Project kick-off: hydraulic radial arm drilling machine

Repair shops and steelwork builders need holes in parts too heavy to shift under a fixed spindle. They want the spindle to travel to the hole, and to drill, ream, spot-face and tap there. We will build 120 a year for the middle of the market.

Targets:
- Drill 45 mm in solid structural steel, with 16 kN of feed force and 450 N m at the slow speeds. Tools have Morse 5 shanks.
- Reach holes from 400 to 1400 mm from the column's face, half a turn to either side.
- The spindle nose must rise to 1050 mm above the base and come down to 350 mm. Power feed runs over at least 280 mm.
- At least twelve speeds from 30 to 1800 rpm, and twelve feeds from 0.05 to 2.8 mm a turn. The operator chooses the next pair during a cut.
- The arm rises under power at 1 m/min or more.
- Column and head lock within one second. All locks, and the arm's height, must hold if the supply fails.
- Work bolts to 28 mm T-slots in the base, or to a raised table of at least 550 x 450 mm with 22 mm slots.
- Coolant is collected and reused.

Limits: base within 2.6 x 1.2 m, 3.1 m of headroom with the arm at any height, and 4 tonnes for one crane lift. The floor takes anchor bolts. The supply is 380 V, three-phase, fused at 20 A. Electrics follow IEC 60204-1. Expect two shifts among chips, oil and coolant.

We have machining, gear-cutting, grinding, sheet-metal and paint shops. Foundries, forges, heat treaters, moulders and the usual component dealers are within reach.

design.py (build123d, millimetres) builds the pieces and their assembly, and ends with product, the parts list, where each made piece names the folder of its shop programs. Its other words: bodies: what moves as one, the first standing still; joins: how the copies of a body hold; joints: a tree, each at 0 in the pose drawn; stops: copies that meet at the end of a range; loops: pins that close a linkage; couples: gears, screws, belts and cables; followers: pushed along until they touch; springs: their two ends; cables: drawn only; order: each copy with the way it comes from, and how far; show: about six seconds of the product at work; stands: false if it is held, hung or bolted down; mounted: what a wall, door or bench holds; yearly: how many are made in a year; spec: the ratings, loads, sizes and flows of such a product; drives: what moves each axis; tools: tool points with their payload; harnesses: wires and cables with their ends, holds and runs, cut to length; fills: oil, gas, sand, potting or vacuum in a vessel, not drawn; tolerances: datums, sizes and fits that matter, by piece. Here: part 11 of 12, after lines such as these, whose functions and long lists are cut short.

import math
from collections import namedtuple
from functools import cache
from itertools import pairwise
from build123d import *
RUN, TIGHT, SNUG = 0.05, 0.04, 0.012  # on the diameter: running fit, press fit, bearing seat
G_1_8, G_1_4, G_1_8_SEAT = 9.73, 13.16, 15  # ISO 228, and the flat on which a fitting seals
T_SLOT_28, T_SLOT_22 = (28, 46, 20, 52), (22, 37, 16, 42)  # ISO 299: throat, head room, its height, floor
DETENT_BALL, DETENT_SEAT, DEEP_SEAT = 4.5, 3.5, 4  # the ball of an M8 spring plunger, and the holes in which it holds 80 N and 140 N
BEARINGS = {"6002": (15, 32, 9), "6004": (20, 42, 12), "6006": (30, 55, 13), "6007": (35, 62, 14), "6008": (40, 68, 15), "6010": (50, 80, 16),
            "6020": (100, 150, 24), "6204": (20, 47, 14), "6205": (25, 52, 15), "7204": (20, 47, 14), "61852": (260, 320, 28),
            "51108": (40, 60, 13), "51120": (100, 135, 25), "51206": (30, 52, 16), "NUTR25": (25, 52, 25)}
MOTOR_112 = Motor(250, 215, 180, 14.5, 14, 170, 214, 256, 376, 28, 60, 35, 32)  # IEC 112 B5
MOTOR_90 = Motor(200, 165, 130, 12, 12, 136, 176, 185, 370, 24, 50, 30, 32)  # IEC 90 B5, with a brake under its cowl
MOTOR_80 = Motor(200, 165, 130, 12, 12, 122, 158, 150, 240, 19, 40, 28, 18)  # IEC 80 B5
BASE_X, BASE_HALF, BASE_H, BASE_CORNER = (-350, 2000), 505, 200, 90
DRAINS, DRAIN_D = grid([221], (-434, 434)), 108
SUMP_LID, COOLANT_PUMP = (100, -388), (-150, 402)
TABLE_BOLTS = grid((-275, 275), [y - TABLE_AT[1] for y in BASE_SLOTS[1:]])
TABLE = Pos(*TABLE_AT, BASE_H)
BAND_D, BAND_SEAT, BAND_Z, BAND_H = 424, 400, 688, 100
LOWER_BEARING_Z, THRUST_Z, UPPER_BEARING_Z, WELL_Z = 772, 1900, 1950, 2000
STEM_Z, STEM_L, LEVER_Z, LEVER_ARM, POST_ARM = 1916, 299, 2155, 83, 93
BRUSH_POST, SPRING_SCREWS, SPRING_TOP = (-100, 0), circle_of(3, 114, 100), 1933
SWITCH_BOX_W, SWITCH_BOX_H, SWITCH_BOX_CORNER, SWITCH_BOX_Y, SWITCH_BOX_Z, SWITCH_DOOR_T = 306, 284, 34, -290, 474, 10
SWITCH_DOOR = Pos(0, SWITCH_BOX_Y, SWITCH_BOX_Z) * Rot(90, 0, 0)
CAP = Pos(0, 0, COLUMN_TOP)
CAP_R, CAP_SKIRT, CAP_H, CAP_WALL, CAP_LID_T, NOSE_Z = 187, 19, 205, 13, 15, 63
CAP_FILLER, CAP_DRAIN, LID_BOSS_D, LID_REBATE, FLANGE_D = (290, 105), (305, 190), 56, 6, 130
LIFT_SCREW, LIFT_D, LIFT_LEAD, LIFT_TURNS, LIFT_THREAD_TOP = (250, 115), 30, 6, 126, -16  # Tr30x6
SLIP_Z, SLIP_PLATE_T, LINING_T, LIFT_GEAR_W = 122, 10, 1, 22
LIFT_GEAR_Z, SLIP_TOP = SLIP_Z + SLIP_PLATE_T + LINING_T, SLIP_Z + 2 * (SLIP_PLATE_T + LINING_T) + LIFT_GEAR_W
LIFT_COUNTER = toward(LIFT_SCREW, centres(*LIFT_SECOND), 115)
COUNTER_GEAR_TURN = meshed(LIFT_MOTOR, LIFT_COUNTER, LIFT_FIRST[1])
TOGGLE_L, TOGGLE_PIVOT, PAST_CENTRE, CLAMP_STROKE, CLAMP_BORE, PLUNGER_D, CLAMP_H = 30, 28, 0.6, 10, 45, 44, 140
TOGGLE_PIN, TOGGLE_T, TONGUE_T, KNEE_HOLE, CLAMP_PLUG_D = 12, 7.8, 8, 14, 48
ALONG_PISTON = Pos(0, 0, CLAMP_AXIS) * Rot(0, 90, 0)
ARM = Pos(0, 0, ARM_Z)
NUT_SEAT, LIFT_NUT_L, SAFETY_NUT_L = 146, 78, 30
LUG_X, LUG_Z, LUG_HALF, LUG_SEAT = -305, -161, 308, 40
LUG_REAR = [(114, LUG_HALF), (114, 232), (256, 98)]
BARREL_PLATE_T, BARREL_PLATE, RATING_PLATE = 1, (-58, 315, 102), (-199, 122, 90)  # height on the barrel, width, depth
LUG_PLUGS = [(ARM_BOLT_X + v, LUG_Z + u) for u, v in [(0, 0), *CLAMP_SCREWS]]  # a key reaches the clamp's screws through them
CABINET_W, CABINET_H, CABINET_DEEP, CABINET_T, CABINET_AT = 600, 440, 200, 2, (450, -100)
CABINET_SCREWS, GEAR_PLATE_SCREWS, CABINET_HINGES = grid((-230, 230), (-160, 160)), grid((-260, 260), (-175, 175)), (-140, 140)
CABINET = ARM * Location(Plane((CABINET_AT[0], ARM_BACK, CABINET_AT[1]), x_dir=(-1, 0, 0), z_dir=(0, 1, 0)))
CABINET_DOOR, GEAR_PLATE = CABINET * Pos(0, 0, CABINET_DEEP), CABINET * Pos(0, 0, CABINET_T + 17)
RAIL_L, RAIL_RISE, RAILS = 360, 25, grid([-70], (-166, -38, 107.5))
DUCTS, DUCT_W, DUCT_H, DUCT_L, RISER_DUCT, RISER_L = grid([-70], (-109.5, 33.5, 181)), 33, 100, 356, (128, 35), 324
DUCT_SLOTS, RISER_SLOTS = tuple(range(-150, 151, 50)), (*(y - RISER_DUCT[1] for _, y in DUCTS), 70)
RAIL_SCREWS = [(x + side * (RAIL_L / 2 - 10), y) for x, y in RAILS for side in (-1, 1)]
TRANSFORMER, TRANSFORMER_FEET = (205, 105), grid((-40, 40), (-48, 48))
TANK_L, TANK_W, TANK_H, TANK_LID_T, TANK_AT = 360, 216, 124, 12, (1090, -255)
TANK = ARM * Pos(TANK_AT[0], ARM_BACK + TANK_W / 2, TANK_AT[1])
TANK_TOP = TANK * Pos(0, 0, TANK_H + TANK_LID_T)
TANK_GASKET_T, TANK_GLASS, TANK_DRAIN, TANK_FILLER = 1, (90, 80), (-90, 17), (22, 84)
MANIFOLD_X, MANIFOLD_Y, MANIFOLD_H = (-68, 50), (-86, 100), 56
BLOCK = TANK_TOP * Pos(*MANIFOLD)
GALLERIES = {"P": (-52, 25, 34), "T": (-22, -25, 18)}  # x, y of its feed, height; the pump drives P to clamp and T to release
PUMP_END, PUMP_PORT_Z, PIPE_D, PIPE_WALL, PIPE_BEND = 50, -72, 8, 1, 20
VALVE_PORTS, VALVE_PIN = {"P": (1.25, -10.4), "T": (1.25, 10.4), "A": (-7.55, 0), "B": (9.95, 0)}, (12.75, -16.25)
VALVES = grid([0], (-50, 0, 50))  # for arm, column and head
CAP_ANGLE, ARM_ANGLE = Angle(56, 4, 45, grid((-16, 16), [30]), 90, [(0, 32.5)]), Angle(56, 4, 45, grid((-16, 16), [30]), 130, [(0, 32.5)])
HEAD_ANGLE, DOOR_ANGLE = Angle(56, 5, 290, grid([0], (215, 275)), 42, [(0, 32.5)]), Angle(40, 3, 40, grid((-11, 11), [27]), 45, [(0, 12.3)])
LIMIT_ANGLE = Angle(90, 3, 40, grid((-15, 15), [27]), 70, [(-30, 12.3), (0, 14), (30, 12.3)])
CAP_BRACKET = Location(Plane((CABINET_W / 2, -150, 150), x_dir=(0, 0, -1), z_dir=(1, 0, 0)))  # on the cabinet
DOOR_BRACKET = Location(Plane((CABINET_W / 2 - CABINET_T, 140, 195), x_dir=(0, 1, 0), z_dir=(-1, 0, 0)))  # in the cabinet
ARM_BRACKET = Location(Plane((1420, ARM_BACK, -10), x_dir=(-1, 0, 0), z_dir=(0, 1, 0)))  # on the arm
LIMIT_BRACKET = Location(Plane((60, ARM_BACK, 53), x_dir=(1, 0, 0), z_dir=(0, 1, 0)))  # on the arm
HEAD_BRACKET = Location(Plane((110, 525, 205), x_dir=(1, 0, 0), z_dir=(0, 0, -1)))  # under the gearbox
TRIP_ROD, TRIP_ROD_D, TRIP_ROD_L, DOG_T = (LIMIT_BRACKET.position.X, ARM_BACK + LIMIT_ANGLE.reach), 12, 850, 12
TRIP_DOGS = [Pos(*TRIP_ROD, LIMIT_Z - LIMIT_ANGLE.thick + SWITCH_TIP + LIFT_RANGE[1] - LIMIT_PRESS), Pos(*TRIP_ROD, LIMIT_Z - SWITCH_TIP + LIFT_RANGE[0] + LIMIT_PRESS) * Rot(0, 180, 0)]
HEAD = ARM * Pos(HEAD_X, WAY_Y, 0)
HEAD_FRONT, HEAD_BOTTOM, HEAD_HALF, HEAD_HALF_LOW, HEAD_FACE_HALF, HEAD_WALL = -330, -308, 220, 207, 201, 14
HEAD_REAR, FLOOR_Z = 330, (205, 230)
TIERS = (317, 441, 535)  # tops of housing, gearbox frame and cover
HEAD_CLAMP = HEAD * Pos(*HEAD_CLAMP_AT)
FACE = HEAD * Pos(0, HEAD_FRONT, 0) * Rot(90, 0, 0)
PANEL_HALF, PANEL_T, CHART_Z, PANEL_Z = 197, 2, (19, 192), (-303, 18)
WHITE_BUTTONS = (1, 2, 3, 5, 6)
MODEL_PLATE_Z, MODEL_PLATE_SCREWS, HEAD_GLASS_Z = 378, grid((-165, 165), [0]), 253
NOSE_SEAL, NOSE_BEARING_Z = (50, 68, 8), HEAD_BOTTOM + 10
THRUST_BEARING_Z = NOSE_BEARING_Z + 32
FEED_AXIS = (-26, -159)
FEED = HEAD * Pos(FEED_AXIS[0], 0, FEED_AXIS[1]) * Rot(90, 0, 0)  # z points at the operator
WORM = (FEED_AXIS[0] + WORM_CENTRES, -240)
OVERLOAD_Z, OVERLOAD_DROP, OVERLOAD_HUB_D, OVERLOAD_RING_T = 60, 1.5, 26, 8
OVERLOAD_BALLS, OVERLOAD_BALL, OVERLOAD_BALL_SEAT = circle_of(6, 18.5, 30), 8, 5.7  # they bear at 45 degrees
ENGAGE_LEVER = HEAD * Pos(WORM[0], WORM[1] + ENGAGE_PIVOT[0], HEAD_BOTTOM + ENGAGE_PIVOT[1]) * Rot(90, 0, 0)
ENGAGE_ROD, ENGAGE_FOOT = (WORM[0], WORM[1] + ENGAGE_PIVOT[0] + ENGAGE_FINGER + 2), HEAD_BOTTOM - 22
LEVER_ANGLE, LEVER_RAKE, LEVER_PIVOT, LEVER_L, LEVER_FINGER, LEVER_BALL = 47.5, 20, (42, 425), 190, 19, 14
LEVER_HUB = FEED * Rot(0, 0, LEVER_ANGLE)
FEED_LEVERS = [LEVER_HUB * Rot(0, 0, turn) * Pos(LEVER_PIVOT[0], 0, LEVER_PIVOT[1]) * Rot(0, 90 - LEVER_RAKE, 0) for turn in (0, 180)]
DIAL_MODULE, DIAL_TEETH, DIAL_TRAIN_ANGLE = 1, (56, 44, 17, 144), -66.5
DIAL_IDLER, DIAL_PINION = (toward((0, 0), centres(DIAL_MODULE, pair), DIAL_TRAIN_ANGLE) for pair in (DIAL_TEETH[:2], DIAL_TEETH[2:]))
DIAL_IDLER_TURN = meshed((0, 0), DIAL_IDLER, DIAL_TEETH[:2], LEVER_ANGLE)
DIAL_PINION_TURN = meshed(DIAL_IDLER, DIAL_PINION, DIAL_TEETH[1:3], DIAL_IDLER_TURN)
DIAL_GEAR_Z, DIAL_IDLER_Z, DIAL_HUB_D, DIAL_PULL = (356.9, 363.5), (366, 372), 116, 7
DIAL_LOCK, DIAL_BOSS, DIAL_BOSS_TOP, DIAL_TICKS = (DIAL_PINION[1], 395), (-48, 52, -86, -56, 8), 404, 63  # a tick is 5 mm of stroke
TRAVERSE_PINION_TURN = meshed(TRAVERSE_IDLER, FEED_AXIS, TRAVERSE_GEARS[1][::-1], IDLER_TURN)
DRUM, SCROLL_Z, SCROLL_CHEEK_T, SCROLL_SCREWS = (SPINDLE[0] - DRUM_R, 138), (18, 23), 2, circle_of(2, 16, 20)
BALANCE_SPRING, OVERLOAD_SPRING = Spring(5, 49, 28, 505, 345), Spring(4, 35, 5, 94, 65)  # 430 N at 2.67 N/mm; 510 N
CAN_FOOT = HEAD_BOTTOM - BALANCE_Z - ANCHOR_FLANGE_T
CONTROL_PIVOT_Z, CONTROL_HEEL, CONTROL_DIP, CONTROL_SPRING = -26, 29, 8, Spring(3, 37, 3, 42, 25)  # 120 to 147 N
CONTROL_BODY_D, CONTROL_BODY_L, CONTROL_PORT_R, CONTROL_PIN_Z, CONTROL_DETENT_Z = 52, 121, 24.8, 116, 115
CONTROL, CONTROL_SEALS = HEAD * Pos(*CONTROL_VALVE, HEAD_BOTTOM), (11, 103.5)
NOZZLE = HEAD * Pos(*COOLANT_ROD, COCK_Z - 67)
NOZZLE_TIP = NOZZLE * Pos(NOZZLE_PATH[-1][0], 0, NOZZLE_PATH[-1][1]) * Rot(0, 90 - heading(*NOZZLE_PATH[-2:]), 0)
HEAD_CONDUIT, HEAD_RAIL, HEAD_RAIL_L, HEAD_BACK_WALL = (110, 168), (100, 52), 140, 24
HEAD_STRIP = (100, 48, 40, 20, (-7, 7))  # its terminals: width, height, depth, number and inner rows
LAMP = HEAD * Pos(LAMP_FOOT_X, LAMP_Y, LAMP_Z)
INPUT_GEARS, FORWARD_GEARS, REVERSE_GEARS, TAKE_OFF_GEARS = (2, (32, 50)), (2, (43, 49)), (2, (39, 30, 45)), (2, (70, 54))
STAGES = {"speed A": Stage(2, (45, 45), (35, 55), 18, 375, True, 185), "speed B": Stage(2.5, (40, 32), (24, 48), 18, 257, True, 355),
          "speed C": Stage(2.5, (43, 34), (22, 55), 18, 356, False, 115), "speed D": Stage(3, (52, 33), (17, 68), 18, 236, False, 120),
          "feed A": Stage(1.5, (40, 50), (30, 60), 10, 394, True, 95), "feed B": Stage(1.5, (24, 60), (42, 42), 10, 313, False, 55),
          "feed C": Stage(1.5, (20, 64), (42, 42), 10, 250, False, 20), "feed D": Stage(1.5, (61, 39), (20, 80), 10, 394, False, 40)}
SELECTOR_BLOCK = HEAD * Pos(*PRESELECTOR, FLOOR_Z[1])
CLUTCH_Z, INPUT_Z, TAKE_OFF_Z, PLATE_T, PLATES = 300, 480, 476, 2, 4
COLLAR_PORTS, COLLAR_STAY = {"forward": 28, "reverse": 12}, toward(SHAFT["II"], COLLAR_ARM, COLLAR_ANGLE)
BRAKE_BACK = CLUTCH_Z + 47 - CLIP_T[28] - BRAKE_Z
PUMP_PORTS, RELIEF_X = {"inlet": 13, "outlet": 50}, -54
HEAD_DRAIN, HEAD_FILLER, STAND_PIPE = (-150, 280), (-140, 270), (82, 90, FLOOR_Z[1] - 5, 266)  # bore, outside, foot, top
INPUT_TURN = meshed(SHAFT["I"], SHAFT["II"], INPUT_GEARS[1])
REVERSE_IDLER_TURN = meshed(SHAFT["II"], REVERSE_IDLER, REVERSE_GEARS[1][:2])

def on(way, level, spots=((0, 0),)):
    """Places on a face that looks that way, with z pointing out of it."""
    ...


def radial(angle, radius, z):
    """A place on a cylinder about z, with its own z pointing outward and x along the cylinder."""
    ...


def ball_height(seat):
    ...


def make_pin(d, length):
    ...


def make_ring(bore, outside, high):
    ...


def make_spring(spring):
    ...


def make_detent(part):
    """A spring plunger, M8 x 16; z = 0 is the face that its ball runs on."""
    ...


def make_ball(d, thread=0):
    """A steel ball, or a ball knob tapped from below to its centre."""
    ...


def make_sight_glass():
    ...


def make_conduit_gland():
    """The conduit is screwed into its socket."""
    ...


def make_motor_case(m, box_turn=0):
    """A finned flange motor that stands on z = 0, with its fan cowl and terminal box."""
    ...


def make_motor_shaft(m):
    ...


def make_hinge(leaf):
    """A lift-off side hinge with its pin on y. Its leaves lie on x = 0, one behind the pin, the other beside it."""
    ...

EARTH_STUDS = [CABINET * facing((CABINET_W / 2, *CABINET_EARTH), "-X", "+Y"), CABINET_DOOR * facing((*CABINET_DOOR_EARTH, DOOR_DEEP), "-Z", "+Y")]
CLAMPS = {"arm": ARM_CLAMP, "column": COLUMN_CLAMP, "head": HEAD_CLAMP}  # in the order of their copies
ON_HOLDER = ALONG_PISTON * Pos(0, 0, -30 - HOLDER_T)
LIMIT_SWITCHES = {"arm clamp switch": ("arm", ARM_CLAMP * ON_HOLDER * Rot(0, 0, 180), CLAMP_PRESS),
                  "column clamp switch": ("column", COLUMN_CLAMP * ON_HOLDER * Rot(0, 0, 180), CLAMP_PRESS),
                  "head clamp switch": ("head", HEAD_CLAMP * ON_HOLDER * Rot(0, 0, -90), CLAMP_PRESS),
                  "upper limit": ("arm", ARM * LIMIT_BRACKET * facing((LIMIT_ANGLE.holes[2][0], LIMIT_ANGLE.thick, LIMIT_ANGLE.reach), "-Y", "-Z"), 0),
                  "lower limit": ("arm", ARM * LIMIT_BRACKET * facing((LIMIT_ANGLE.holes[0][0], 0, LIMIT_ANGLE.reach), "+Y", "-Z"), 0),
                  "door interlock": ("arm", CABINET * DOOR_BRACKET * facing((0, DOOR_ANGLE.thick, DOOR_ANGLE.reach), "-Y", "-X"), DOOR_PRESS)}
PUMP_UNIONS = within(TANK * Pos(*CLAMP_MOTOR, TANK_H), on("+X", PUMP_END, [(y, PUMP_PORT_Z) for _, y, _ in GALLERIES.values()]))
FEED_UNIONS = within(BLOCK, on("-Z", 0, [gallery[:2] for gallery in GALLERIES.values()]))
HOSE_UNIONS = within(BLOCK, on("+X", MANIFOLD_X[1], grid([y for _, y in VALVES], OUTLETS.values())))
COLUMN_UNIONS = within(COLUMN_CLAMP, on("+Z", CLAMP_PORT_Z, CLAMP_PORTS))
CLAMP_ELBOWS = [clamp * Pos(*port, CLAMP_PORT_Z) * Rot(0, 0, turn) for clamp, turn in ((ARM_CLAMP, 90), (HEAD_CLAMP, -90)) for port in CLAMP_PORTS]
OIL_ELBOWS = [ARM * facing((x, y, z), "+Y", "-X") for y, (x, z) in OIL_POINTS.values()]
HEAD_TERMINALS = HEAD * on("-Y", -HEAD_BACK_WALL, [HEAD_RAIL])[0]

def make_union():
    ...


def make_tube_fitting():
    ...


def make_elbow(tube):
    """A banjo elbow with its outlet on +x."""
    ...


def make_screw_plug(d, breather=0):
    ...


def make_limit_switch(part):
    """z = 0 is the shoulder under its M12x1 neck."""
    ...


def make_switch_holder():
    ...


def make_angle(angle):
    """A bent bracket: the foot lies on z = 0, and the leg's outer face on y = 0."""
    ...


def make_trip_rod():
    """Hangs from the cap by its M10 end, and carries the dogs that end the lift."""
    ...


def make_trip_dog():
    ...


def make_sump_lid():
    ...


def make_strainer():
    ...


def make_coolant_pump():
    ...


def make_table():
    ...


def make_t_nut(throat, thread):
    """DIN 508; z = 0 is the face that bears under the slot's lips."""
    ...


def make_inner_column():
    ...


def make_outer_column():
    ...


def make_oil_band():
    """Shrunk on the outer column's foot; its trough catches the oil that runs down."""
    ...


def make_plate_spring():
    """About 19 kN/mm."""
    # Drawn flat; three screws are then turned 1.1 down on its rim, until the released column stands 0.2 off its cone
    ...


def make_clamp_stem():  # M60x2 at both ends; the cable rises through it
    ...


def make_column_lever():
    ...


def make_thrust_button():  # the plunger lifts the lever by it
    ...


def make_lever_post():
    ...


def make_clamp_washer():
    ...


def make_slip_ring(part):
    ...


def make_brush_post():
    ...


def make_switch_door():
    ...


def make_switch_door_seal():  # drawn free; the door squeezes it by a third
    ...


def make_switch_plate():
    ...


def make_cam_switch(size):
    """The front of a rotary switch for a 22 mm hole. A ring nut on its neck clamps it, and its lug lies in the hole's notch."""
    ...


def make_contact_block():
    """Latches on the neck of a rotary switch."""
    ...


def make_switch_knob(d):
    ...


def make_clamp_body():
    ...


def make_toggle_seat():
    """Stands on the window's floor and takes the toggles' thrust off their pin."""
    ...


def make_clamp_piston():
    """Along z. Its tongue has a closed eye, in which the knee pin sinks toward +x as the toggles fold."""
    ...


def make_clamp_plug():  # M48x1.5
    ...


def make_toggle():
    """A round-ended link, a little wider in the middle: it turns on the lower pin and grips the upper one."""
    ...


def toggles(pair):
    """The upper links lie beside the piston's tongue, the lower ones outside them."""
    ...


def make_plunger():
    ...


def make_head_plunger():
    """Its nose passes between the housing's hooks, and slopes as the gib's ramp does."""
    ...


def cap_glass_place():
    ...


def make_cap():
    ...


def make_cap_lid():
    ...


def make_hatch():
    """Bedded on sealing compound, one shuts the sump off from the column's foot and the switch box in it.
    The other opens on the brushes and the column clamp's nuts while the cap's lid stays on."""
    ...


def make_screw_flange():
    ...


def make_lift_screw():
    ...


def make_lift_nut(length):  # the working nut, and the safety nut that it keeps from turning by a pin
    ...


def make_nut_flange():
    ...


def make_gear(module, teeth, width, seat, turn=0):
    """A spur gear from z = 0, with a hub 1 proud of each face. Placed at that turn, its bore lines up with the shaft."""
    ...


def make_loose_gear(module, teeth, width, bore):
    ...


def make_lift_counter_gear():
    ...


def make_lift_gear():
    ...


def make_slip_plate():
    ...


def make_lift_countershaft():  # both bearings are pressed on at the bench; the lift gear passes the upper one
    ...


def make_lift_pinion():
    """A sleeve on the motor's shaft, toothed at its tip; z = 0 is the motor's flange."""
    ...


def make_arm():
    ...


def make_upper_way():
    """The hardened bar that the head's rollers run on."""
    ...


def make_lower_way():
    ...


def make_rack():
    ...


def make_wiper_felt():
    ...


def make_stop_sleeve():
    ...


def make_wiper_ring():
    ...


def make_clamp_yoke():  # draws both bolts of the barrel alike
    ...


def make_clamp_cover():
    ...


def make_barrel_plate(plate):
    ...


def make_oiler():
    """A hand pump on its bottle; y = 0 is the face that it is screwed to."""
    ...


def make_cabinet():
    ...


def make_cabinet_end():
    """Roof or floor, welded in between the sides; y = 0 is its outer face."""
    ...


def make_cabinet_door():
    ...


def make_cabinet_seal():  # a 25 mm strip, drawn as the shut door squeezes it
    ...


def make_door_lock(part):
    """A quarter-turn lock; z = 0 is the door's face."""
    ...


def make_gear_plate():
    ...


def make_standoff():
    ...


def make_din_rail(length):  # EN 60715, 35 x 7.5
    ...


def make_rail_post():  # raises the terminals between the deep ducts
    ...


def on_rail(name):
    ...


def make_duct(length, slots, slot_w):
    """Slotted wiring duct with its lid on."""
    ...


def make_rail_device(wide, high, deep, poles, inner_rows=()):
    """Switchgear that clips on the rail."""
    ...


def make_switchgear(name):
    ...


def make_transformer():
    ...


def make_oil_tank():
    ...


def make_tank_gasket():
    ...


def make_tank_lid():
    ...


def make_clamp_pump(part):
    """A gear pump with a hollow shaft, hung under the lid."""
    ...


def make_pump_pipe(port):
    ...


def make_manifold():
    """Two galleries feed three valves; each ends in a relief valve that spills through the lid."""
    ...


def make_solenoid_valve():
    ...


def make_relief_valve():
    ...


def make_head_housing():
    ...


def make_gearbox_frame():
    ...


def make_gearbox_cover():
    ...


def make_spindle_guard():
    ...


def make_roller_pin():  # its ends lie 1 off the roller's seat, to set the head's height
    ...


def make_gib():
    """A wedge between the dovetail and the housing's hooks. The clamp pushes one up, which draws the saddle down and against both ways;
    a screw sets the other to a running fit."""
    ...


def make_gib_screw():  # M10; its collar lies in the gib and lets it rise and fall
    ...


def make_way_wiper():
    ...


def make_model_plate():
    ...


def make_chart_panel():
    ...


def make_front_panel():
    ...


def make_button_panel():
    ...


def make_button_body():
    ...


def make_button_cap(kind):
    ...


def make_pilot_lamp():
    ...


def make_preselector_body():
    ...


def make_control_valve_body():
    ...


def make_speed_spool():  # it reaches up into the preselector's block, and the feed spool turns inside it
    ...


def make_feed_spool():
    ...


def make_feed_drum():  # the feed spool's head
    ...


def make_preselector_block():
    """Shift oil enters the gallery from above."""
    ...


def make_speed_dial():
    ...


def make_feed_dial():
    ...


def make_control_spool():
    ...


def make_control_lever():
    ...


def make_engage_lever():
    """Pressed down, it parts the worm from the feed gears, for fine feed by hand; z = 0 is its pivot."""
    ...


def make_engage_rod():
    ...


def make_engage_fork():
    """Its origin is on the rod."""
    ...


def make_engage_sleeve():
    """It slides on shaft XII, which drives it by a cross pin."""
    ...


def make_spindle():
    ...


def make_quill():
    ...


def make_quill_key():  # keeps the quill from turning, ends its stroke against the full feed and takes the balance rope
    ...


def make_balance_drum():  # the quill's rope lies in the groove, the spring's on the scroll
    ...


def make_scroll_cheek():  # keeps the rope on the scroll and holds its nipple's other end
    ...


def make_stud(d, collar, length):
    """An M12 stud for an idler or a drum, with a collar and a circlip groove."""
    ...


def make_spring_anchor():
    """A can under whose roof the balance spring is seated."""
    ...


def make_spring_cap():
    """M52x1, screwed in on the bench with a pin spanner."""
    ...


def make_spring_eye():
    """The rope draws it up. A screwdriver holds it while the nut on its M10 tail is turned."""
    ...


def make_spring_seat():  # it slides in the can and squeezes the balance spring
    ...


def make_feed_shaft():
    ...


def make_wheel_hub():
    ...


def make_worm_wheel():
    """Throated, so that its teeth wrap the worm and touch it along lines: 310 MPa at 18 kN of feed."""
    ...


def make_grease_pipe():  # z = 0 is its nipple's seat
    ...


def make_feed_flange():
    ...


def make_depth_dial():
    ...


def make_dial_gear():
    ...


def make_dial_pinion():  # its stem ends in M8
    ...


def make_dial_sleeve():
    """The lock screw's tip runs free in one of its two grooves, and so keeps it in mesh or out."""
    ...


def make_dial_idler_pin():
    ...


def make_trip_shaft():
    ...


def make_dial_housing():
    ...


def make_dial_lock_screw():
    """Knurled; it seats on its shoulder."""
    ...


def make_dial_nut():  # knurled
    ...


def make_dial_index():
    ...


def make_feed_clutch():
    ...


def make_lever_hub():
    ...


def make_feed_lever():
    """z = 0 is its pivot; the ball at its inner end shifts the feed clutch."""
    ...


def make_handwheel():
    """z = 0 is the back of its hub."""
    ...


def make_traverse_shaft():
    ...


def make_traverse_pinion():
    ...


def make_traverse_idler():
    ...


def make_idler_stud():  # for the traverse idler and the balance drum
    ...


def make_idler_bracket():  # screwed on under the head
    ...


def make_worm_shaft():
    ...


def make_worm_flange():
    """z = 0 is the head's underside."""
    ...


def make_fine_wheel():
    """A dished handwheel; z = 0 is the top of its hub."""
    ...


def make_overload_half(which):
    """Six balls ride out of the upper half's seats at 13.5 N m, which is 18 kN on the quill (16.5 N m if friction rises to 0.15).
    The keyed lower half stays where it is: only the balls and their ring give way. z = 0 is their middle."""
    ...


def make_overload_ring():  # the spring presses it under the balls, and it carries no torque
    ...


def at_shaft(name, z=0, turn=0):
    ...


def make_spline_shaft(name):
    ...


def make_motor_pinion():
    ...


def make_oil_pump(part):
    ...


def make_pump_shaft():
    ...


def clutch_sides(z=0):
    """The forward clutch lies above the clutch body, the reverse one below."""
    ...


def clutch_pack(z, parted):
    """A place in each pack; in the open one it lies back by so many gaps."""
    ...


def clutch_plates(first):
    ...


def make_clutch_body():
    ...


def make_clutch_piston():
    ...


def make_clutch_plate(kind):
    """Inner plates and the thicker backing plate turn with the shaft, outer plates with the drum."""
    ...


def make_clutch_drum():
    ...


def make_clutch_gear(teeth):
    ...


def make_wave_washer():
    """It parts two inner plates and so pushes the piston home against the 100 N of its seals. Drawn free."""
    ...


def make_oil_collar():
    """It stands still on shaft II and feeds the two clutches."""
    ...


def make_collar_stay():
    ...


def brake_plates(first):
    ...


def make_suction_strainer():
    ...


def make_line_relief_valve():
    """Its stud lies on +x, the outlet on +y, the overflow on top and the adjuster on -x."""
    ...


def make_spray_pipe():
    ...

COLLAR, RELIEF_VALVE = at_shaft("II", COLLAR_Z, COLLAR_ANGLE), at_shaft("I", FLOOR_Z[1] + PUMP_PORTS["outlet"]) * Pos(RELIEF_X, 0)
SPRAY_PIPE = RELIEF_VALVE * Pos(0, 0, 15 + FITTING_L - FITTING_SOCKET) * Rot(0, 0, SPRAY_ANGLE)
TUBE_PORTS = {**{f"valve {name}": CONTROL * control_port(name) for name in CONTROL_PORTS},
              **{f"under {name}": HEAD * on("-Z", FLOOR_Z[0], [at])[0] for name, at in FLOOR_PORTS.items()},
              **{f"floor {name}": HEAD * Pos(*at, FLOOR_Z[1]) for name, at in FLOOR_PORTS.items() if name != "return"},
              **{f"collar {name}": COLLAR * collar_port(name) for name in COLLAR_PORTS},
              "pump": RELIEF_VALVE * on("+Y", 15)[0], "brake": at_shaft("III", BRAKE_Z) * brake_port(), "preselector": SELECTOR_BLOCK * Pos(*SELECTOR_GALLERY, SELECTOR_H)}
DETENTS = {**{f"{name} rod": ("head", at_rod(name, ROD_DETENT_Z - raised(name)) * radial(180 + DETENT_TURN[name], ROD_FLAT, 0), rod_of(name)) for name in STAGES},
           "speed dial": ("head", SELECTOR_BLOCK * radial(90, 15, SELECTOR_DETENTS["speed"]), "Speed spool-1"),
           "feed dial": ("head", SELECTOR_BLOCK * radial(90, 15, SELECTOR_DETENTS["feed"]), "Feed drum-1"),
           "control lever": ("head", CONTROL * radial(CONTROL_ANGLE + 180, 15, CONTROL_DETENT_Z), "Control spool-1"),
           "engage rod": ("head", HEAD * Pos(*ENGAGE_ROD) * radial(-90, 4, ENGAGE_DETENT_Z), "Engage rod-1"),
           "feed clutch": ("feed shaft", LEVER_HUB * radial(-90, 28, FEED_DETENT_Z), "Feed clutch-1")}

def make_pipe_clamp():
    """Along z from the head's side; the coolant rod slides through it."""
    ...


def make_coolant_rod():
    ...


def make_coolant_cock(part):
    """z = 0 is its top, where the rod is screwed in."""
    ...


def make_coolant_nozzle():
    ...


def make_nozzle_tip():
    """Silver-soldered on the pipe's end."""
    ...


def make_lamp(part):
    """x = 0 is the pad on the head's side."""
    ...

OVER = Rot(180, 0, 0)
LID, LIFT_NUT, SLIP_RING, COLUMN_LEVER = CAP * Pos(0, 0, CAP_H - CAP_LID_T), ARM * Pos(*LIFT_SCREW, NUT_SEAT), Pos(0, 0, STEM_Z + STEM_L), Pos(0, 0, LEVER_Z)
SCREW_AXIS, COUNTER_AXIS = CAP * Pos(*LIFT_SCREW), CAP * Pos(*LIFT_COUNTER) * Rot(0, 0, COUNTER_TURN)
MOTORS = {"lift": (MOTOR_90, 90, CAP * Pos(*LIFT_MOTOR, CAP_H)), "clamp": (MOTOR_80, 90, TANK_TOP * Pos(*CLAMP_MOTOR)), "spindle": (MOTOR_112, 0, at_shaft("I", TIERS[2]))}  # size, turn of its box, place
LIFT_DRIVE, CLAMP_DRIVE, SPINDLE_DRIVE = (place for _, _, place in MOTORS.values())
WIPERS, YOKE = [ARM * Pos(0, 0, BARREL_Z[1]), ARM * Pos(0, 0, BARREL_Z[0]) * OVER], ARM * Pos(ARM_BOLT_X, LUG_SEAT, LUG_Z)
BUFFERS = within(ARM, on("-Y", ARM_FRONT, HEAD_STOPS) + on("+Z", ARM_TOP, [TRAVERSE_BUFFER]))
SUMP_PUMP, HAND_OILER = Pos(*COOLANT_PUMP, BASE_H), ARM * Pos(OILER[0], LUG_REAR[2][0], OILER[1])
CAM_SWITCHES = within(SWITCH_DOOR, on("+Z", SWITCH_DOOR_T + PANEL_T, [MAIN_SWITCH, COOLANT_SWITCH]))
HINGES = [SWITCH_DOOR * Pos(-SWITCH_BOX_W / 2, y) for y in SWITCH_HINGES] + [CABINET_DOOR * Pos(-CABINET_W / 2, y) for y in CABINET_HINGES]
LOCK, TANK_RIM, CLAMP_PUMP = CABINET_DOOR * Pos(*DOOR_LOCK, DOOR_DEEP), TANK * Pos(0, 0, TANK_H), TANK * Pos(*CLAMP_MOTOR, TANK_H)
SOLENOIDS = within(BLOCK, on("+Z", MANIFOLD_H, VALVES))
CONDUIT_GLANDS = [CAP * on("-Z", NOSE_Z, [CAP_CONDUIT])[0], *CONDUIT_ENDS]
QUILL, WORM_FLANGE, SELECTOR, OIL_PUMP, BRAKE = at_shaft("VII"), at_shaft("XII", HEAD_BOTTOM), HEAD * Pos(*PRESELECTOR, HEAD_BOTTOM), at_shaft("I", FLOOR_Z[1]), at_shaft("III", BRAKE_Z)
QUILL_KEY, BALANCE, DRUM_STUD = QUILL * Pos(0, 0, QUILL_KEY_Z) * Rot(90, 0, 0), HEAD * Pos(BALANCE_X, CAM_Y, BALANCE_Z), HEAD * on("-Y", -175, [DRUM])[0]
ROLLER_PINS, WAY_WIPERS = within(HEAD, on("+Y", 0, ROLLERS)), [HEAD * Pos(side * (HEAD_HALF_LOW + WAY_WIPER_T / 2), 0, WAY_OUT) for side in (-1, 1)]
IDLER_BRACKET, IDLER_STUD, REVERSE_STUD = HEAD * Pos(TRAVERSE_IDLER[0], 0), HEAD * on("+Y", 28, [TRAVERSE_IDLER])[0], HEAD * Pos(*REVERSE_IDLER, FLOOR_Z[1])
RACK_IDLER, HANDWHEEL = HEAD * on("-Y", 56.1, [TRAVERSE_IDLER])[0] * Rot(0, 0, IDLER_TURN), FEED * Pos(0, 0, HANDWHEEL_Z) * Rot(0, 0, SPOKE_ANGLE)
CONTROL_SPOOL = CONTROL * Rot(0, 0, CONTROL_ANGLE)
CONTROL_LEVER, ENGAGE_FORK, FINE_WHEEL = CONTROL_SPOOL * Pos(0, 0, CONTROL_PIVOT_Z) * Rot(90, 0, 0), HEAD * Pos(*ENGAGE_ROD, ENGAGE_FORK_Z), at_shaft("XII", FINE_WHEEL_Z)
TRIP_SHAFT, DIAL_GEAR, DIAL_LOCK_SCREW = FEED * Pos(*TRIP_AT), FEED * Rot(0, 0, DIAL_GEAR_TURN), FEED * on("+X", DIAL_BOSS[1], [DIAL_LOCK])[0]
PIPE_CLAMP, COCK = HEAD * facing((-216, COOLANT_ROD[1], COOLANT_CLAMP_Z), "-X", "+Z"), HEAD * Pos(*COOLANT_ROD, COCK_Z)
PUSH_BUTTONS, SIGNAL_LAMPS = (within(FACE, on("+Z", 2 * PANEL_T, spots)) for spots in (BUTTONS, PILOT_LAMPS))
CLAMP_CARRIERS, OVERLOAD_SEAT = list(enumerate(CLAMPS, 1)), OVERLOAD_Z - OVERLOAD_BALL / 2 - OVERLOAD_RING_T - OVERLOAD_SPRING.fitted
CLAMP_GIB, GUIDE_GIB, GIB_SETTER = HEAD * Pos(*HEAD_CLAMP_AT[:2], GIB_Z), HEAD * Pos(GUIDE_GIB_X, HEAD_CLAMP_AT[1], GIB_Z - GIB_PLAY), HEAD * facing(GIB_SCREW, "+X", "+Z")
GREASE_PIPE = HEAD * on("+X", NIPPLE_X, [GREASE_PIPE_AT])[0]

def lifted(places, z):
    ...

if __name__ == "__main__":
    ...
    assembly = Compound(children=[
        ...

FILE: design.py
        *[Pos(*at, BASE_H - T_SLOT_28[3]) * make_strainer() for at in DRAINS],  # Strainer
        Pos(*SUMP_LID, BASE_H) * make_sump_lid(),  # Sump lid-1
        Pos(0, 0, BASE_H) * make_hatch(),  # Hatch-1
        SUMP_PUMP * make_coolant_pump(),  # Coolant pump-1
        TABLE * make_table(),  # Table-1
        *[TABLE * Pos(*at, T_SLOT_28[2] - T_SLOT_28[3]) * make_t_nut(28, 24) for at in TABLE_BOLTS],  # T-nut

        Pos() * make_inner_column(),  # Inner column-1
        SWITCH_DOOR * make_switch_door(),  # Switch door-1
        SWITCH_DOOR * make_switch_door_seal(),  # Switch door seal-1
        SWITCH_DOOR * Pos(0, 0, SWITCH_DOOR_T) * make_switch_plate(),  # Switch plate-1
        CAM_SWITCHES[0] * make_cam_switch(64),  # Main switch-1
        CAM_SWITCHES[0] * make_switch_knob(48),  # Main switch knob-1
        CAM_SWITCHES[1] * make_cam_switch(48),  # Coolant switch-1
        CAM_SWITCHES[1] * make_switch_knob(32),  # Coolant switch knob-1
        *[place * make_contact_block() for place in CAM_SWITCHES],  # Contact block
        *[place * make_hinge("fixed") for place in HINGES],  # Hinge pin leaf
        *[place * make_hinge("moving") for place in HINGES],  # Hinge door leaf
        Pos(0, 0, THRUST_Z + BEARINGS["51120"][2]) * make_plate_spring(),  # Plate spring-1
        Pos() * make_outer_column(),  # Outer column-1
        Pos(0, 0, BAND_Z) * make_oil_band(),  # Oil band-1
        Pos(0, 0, STEM_Z) * make_clamp_stem(),  # Clamp stem-1
        Pos(0, POST_ARM, WELL_Z) * make_lever_post(),  # Lever post-1
        COLUMN_LEVER * make_column_lever(),  # Column lever-1
        COLUMN_LEVER * Pos(0, -LEVER_ARM, -12) * make_thrust_button(),  # Thrust button-1
        COLUMN_LEVER * Pos(0, 0, 15) * make_clamp_washer(),  # Clamp washer-1
        SLIP_RING * make_slip_ring("core"),  # Slip ring core-1
        SLIP_RING * make_slip_ring("brushes"),  # Slip ring brushes-1
        Pos(*BRUSH_POST, WELL_Z) * make_brush_post(),  # Brush post-1

        *[place * make_clamp_body() for place in CLAMPS.values()],  # Clamp body
        *[place * make_toggle_seat() for place in CLAMPS.values()],  # Toggle seat
        *[place * ALONG_PISTON * make_clamp_piston() for place in CLAMPS.values()],  # Clamp piston
        *[place * ALONG_PISTON * Pos(0, 0, 86) * make_ring(CLAMP_PLUG_D, CLAMP_PLUG_D + 7, 2) for place in CLAMPS.values()],  # Plug seal
        *[place * ALONG_PISTON * Pos(0, 0, 64 + CLAMP_STROKE) * make_clamp_plug() for place in CLAMPS.values()],  # Clamp plug
        *[clamp * place * make_toggle() for clamp in CLAMPS.values() for place in toggles("lower") + toggles("upper")],  # Toggle
        *[CLAMPS[name] * make_plunger() for name in ("arm", "column")],  # Plunger
        HEAD_CLAMP * make_head_plunger(),  # Head plunger-1
        *[place * ON_HOLDER * make_switch_holder() for place in CLAMPS.values()],  # Switch holder
        *[place * make_limit_switch("body") for _, place, _ in LIMIT_SWITCHES.values()],  # Limit switch
        *[place * Pos(0, 0, -pressed) * make_limit_switch("plunger") for _, place, pressed in LIMIT_SWITCHES.values()],  # Limit switch plunger
        *[place * make_elbow(PIPE_D) for place in CLAMP_ELBOWS],  # Hose elbow
        *[place * make_union() for place in PUMP_UNIONS + FEED_UNIONS + HOSE_UNIONS + COLUMN_UNIONS + lifted([RELIEF_VALVE], 15)],  # Union

        CAP * make_cap(),  # Cap-1
        LID * make_cap_lid(),  # Cap lid-1
        LID * Pos(0, 0, CAP_LID_T) * make_hatch(),  # Hatch-2

        SCREW_AXIS * Pos(0, 0, NOSE_Z) * make_screw_flange(),  # Screw flange-1
        SCREW_AXIS * Pos(0, 0, NOSE_Z - 8) * make_ring(LIFT_D, 47, 7),  # Shaft seal-1
        SCREW_AXIS * make_lift_screw(),  # Lift screw-1
        SCREW_AXIS * Pos(0, 0, LIFT_GEAR_Z) * make_lift_gear(),  # Lift gear-1
        *[SCREW_AXIS * Pos(0, 0, z) * make_ring(32, 80, LINING_T) for z in (LIFT_GEAR_Z - LINING_T, LIFT_GEAR_Z + LIFT_GEAR_W)],  # Friction disc
        *[SCREW_AXIS * Pos(0, 0, z) * make_slip_plate() for z in (SLIP_Z, SLIP_TOP - SLIP_PLATE_T)],  # Slip plate
        SCREW_AXIS * Pos(0, 0, SLIP_TOP) * make_ring(20.4, 40, 4.8),  # Disc spring pack-1
        COUNTER_AXIS * make_lift_countershaft(),  # Lift countershaft-1
        CAP * Pos(*LIFT_COUNTER, 100) * Rot(0, 0, COUNTER_GEAR_TURN) * make_lift_counter_gear(),  # Lift counter gear-1
        LIFT_DRIVE * make_lift_pinion(),  # Lift pinion-1
        LIFT_DRIVE * make_motor_case(*MOTORS["lift"][:2]),  # Lift motor case-1
        LIFT_DRIVE * make_motor_shaft(MOTOR_90),  # Lift motor shaft-1
        CAP * Pos(*TRIP_ROD, NOSE_Z) * make_trip_rod(),  # Trip rod-1
        *[place * make_trip_dog() for place in TRIP_DOGS],  # Trip dog
        *[place * make_sight_glass() for place in (CAP * cap_glass_place(), TANK * on("+Y", TANK_W / 2, [TANK_GLASS])[0], FACE * Pos(0, HEAD_GLASS_Z))],  # Sight glass
        *[place * make_screw_plug(G_1_4, 14) for place in (CAP * Pos(*CAP_FILLER, CAP_H), TANK_TOP * Pos(*TANK_FILLER), HEAD * Pos(*HEAD_FILLER, TIERS[2]))],  # Filler plug
        CAP * on("-Z", NOSE_Z, [CAP_DRAIN])[0] * make_screw_plug(G_1_4),  # Drain plug-1
        TANK * on("+Y", TANK_W / 2, [TANK_DRAIN])[0] * make_screw_plug(G_1_4),  # Drain plug-2
        HEAD * on("-Z", FLOOR_Z[0], [HEAD_DRAIN])[0] * make_screw_plug(G_1_4),  # Drain plug-3

        ARM * make_arm(),  # Arm-1
        ARM * make_upper_way(),  # Upper way-1
        ARM * make_lower_way(),  # Lower way-1
        ARM * make_rack(),  # Rack-1
        *[place * make_stop_sleeve() for place in BUFFERS],  # Stop sleeve
        *[place * make_wiper_felt() for place in WIPERS],  # Column wiper felt
        *[place * make_wiper_ring() for place in WIPERS],  # Wiper ring
        LIFT_NUT * make_lift_nut(LIFT_NUT_L),  # Lift nut-1
        LIFT_NUT * Pos(0, 0, -LIFT_NUT_L - LIFT_LEAD) * make_lift_nut(SAFETY_NUT_L),  # Safety nut-1
        LIFT_NUT * make_nut_flange(),  # Nut flange-1
        YOKE * make_clamp_yoke(),  # Clamp yoke-1
        *[ARM * place * make_screw_plug(16) for place in on("+Y", LUG_REAR[2][0], LUG_PLUGS)],  # Access plug
        ARM * Pos(LUG_X, 0) * make_clamp_cover(),  # Clamp cover-1
        ARM * make_barrel_plate(BARREL_PLATE),  # Name plate-1
        ARM * make_barrel_plate(RATING_PLATE),  # Rating plate-1
        HAND_OILER * make_oiler(),  # Hand oiler-1
        *[place * make_elbow(4) for place in OIL_ELBOWS],  # Oil elbow
        ARM * LIMIT_BRACKET * make_angle(LIMIT_ANGLE),  # Limit bracket-1
        ARM * ARM_BRACKET * make_angle(ARM_ANGLE),  # Arm conduit bracket-1
        *[place * make_conduit_gland() for place in CONDUIT_GLANDS],  # Conduit gland

        CABINET * make_cabinet(),  # Cabinet-1
        *[CABINET * Rot(0, 0, turn) * Pos(0, -CABINET_H / 2) * make_cabinet_end() for turn in (0, 180)],  # Cabinet end
        CABINET_DOOR * make_cabinet_door(),  # Cabinet door-1
        CABINET_DOOR * make_cabinet_seal(),  # Cabinet seal-1
        LOCK * make_door_lock("body"),  # Door lock-1
        LOCK * make_door_lock("knob"),  # Door lock knob-1
        LOCK * make_door_lock("cam"),  # Door lock cam-1
        CABINET * CAP_BRACKET * make_angle(CAP_ANGLE),  # Cabinet conduit bracket-1
        CABINET * DOOR_BRACKET * make_angle(DOOR_ANGLE),  # Interlock bracket-1
        *[place * make_pin(6, 16) for place in EARTH_STUDS],  # Earth stud
        *[CABINET * Pos(*at, CABINET_T) * make_standoff() for at in GEAR_PLATE_SCREWS],  # Standoff
        GEAR_PLATE * Pos(0, 0, -3) * make_gear_plate(),  # Mounting plate-1
        *[GEAR_PLATE * Pos(*at) * make_rail_post() for at in RAIL_SCREWS],  # Rail post
        *[GEAR_PLATE * Pos(*at, RAIL_RISE) * make_din_rail(RAIL_L) for at in RAILS],  # Cabinet rail
        *[GEAR_PLATE * Pos(*at) * make_duct(DUCT_L, DUCT_SLOTS, 42) for at in DUCTS],  # Duct
        GEAR_PLATE * Pos(*RISER_DUCT) * Rot(0, 0, 90) * make_duct(RISER_L, RISER_SLOTS, 28),  # Riser duct-1
        GEAR_PLATE * Pos(*TRANSFORMER) * make_transformer(),  # Transformer-1
        *[place * make_switchgear("Main breaker") for place in on_rail("Main breaker")],  # Main breaker
        *[place * make_switchgear("Branch breaker") for place in on_rail("Branch breaker")],  # Branch breaker
        *[place * make_switchgear("Control breaker") for place in on_rail("Control breaker")],  # Control breaker
        *[place * make_switchgear("Timer") for place in on_rail("Timer")],  # Timer
        *[place * make_switchgear("Contactor") for place in on_rail("Contactor")],  # Contactor
        *[place * make_switchgear("Spindle overload relay") for place in on_rail("Spindle overload relay")],  # Spindle overload relay
        *[place * make_switchgear("Clamp overload relay") for place in on_rail("Clamp overload relay")],  # Clamp overload relay
        *[place * make_switchgear("Terminal strip") for place in on_rail("Terminal strip")],  # Terminal strip
        *[place * make_switchgear("Motor terminals") for place in on_rail("Motor terminals")],  # Motor terminals
        *[place * make_switchgear("Barrel terminals") for place in on_rail("Barrel terminals")],  # Barrel terminals
        *[place * make_switchgear("Cap terminals") for place in on_rail("Cap terminals")],  # Cap terminals
        *[place * make_switchgear("Earth terminals") for place in on_rail("Earth terminals")],  # Earth terminals

        TANK * make_oil_tank(),  # Oil tank-1
        TANK_RIM * make_tank_gasket(),  # Tank gasket-1
        TANK_RIM * make_tank_lid(),  # Tank lid-1
        CLAMP_PUMP * make_clamp_pump("case"),  # Clamp pump case-1
        CLAMP_PUMP * make_clamp_pump("rotor"),  # Clamp pump rotor-1
        CLAMP_DRIVE * make_motor_case(*MOTORS["clamp"][:2]),  # Clamp motor case-1
        CLAMP_DRIVE * make_motor_shaft(MOTOR_80),  # Clamp motor shaft-1
        TANK_TOP * Pos(0, GALLERIES["P"][1]) * make_pump_pipe("P"),  # Clamp pipe-1
        TANK_TOP * Pos(0, GALLERIES["T"][1]) * make_pump_pipe("T"),  # Release pipe-1
        BLOCK * make_manifold(),  # Manifold-1
        *[place * make_solenoid_valve() for place in SOLENOIDS],  # Solenoid valve
        *[BLOCK * place * make_relief_valve() for place in on("+Y", MANIFOLD_Y[1], [(x, z) for x, _, z in GALLERIES.values()])],  # Clamp relief valve
        *[BLOCK * place * make_screw_plug(G_1_8) for place in on("-X", MANIFOLD_X[0], [(y + VALVE_PORTS[port][1], z) for port, (_, _, z) in GALLERIES.items() for _, y in VALVES])],  # Manifold plug

        HEAD * make_head_housing(),  # Head housing-1
        HEAD * make_gearbox_frame(),  # Gearbox frame-1
        HEAD * make_gearbox_cover(),  # Gearbox cover-1
        QUILL * Pos(0, 0, TIERS[2]) * make_spindle_guard(),  # Spindle guard-1
        *[place * make_roller_pin() for place in ROLLER_PINS],  # Roller pin
        GIB_SETTER * make_gib_screw(),  # Gib screw-1
        *[place * make_way_wiper() for place in WAY_WIPERS],  # Way wiper
        *[place * make_gib() for place in (CLAMP_GIB, GUIDE_GIB)],  # Clamp gib
        HEAD * HEAD_BRACKET * make_angle(HEAD_ANGLE),  # Head conduit bracket-1
        HEAD_TERMINALS * make_din_rail(HEAD_RAIL_L),  # Head rail-1
        HEAD_TERMINALS * Pos(0, 0, 7.5) * make_rail_device(*HEAD_STRIP),  # Head terminals-1
        IDLER_BRACKET * make_idler_bracket(),  # Idler bracket-1
        IDLER_STUD * make_idler_stud(),  # Idler stud-1
        RACK_IDLER * make_traverse_idler(),  # Traverse idler-1
        FEED * Rot(0, 0, TRAVERSE_PINION_TURN) * make_traverse_pinion(),  # Traverse pinion-1
        FEED * make_traverse_shaft(),  # Traverse shaft-1
        HANDWHEEL * make_handwheel(),  # Handwheel-1

        FACE * Pos(0, MODEL_PLATE_Z) * make_model_plate(),  # Model plate-1
        FACE * make_chart_panel(),  # Chart panel-1
        FACE * make_front_panel(),  # Front panel-1
        FACE * Pos(0, 0, PANEL_T) * make_button_panel(),  # Button panel-1
        PUSH_BUTTONS[0] * make_button_body(),  # Selector switch-1
        PUSH_BUTTONS[0] * make_button_cap("selector"),  # Selector knob-1
        *[PUSH_BUTTONS[k] * make_button_body() for k in WHITE_BUTTONS],  # Push button
        *[PUSH_BUTTONS[k] * make_button_cap("flush") for k in WHITE_BUTTONS],  # Push button cap
        PUSH_BUTTONS[4] * make_button_body(),  # Stop button-1
        PUSH_BUTTONS[4] * make_button_cap("flush"),  # Stop button cap-1
        PUSH_BUTTONS[7] * make_button_body(),  # Emergency stop-1
        PUSH_BUTTONS[7] * make_button_cap("mushroom"),  # Emergency stop cap-1
        *[place * make_pilot_lamp() for place in SIGNAL_LAMPS],  # Pilot lamp
        PIPE_CLAMP * make_pipe_clamp(),  # Pipe clamp-1
        COCK * make_coolant_rod(),  # Coolant rod-1
        COCK * make_coolant_cock("body"),  # Coolant cock-1
        COCK * make_coolant_cock("plug"),  # Coolant cock plug-1
        NOZZLE * make_coolant_nozzle(),  # Coolant nozzle-1
        NOZZLE_TIP * make_nozzle_tip(),  # Nozzle tip-1
        LAMP * make_lamp("arm"),  # Lamp arm-1
        LAMP * make_lamp("shade"),  # Lamp shade-1

        QUILL * make_quill(),  # Quill-1
        QUILL * make_spindle(),  # Spindle-1
        QUILL * Pos(0, 0, THRUST_BEARING_Z - 2) * make_ring(40, 48, 2),  # Spindle spacer-1
        QUILL * Pos(0, 0, HEAD_BOTTOM + 0.5) * make_ring(*NOSE_SEAL),  # Nose seal-1
        QUILL_KEY * make_quill_key(),  # Quill key-1
        DRUM_STUD * make_idler_stud(),  # Idler stud-2
        DRUM_STUD * Pos(0, 0, 3.1) * make_balance_drum(),  # Balance drum-1
        DRUM_STUD * Pos(0, 0, 3.1 + SCROLL_Z[1]) * make_scroll_cheek(),  # Scroll cheek-1
        BALANCE * make_spring_anchor(),  # Spring anchor-1
        BALANCE * Pos(0, 0, CAN_FOOT) * make_spring_cap(),  # Spring cap-1
        BALANCE * make_spring(BALANCE_SPRING),  # Balance spring-1
        BALANCE * make_spring_eye(),  # Spring eye-1
        BALANCE * make_spring_seat(),  # Spring seat-1

        FEED * Rot(0, 0, 180) * make_feed_shaft(),  # Feed shaft-1
        FEED * make_wheel_hub(),  # Wheel hub-1
        FEED * Pos(0, 0, -WORM[1]) * make_worm_wheel(),  # Worm wheel-1
        FEED * make_feed_flange(),  # Feed flange-1
        FEED * make_depth_dial(),  # Depth dial-1
        DIAL_GEAR * make_dial_gear(),  # Dial gear-1
        FEED * Pos(*DIAL_IDLER, DIAL_IDLER_Z[0]) * Rot(0, 0, DIAL_IDLER_TURN) * make_loose_gear(DIAL_MODULE, DIAL_TEETH[1], 6, 6 + RUN),  # Dial idler-1
        FEED * Pos(*DIAL_IDLER) * make_dial_idler_pin(),  # Dial idler pin-1
        FEED * Pos(*DIAL_PINION) * Rot(0, 0, DIAL_PINION_TURN) * make_dial_pinion(),  # Dial pinion-1
        FEED * Pos(*DIAL_PINION) * Rot(0, 0, DIAL_PINION_TURN) * make_dial_sleeve(),  # Dial sleeve-1
        FEED * Pos(*DIAL_PINION, DIAL_BOSS_TOP + RUN) * make_dial_nut(),  # Dial nut-1
        DIAL_LOCK_SCREW * make_dial_lock_screw(),  # Dial lock screw-1
        TRIP_SHAFT * make_trip_shaft(),  # Trip shaft-1
        FEED * make_dial_housing(),  # Dial housing-1
        FACE * Pos(*FEED_AXIS, PANEL_T) * make_dial_index(),  # Dial index-1
        LEVER_HUB * make_feed_clutch(),  # Feed clutch-1
        LEVER_HUB * make_lever_hub(),  # Lever hub-1
        *[place * make_feed_lever() for place in FEED_LEVERS],  # Feed lever
        *[place * make_ball(36, 10) for place in lifted(FEED_LEVERS, LEVER_L)],  # Feed knob
        at_shaft("XII") * make_worm_shaft(),  # Worm shaft-1
        WORM_FLANGE * make_worm_flange(),  # Worm flange-1
        FINE_WHEEL * make_fine_wheel(),  # Fine feed wheel-1
        at_shaft("XII", OVERLOAD_SEAT) * make_spring(OVERLOAD_SPRING),  # Overload spring-1
        at_shaft("XII", OVERLOAD_SEAT + OVERLOAD_SPRING.fitted) * make_overload_ring(),  # Overload ring-1
        GREASE_PIPE * make_grease_pipe(),  # Grease pipe-1
        at_shaft("XII", OVERLOAD_Z) * make_overload_half("lower"),  # Overload lower half-1
        *[at_shaft("XII", OVERLOAD_Z) * Pos(*at) * make_ball(OVERLOAD_BALL) for at in OVERLOAD_BALLS],  # Overload ball
        at_shaft("XII", OVERLOAD_Z) * make_overload_half("upper"),  # Overload upper half-1
        at_shaft("XII") * make_engage_sleeve(),  # Engage sleeve-1
        ENGAGE_FORK * make_engage_fork(),  # Engage fork-1
        HEAD * Pos(*ENGAGE_ROD) * make_engage_rod(),  # Engage rod-1
        ENGAGE_LEVER * make_engage_lever(),  # Engage lever-1
        ENGAGE_LEVER * Pos(0, 0, 74) * make_ball(22, 6),  # Engage knob-1

        SELECTOR * make_preselector_body(),  # Preselector body-1
        SELECTOR * make_speed_spool(),  # Speed spool-1
        SELECTOR * make_feed_spool(),  # Feed spool-1
        SELECTOR * make_speed_dial(),  # Speed dial-1
        SELECTOR * make_feed_dial(),  # Feed dial-1
        SELECTOR_BLOCK * make_preselector_block(),  # Preselector block-1
        SELECTOR_BLOCK * make_feed_drum(),  # Feed drum-1
        CONTROL * make_control_valve_body(),  # Control valve body-1
        CONTROL_SPOOL * make_control_spool(),  # Control spool-1
        CONTROL_LEVER * make_control_lever(),  # Control lever-1
        CONTROL_LEVER * Pos(0, 0, 130) * make_ball(30, 8),  # Control knob-1
        CONTROL * Pos(0, 0, CONTROL_BODY_L) * make_spring(CONTROL_SPRING),  # Control spring-1
        *[place * make_detent("body") for _, place, _ in DETENTS.values()],  # Detent

        *[place * Pos(0, 0, ball_height(DEEP_SEAT if k < len(STAGES) else DETENT_SEAT)) * make_detent("ball") for k, (_, place, _) in enumerate(DETENTS.values())],  # Detent ball
        *[place * make_tube_fitting() for place in TUBE_PORTS.values()],  # Tube fitting

        SPINDLE_DRIVE * make_motor_case(*MOTORS["spindle"][:2]),  # Spindle motor case-1
        SPINDLE_DRIVE * make_motor_shaft(MOTOR_112),  # Spindle motor shaft-1
        at_shaft("I", INPUT_Z) * make_motor_pinion(),  # Motor pinion-1
        at_shaft("I") * make_pump_shaft(),  # Pump shaft-1
        OIL_PUMP * make_oil_pump("case"),  # Oil pump case-1
        OIL_PUMP * make_oil_pump("rotor"),  # Oil pump rotor-1
        OIL_PUMP * radial(180, 34, PUMP_PORTS["inlet"]) * make_suction_strainer(),  # Suction strainer-1
        RELIEF_VALVE * make_line_relief_valve(),  # Head relief valve-1
        SPRAY_PIPE * make_spray_pipe(),  # Spray pipe-1
        at_shaft("II") * make_spline_shaft("II"),  # Shaft II-1
        at_shaft("II", INPUT_Z, INPUT_TURN) * make_gear(INPUT_GEARS[0], INPUT_GEARS[1][1], 20, 20, INPUT_TURN),  # Input gear-1
        at_shaft("II", CLUTCH_Z) * make_clutch_body(),  # Clutch body-1
        *[place * make_clutch_piston() for place in clutch_pack(0, 2 * PLATES)],  # Clutch piston
        *[place * make_clutch_plate("inner") for place in clutch_plates(0) + brake_plates(1)],  # Inner clutch plate
        *[place * make_clutch_plate("outer") for place in clutch_plates(1) + brake_plates(0)],  # Outer clutch plate
        *[place * make_wave_washer() for place in lifted(clutch_plates(1), PLATE_T / 2)],  # Wave washer
        *[place * make_clutch_plate("backing") for place in (*clutch_sides(38), BRAKE * Pos(0, 0, BRAKE_BACK) * OVER)],  # Clutch backing plate
        *[place * make_clutch_drum() for place in clutch_sides()],  # Clutch drum
        clutch_sides()[0] * make_clutch_gear(FORWARD_GEARS[1][0]),  # Forward clutch gear-1
        clutch_sides()[1] * make_clutch_gear(REVERSE_GEARS[1][0]),  # Reverse clutch gear-1
        COLLAR * make_oil_collar(),  # Oil collar-1
        HEAD * Pos(*COLLAR_STAY, FLOOR_Z[1]) * make_collar_stay(),  # Collar stay-1
        REVERSE_STUD * make_stud(20, 7, 12),  # Reverse stud-1
        REVERSE_STUD * Pos(0, 0, 5) * Rot(0, 0, REVERSE_IDLER_TURN) * make_loose_gear(REVERSE_GEARS[0], REVERSE_GEARS[1][1], 16, 42 - SNUG),  # Reverse idler-1
        at_shaft("III") * make_spline_shaft("III"),  # Shaft III-1
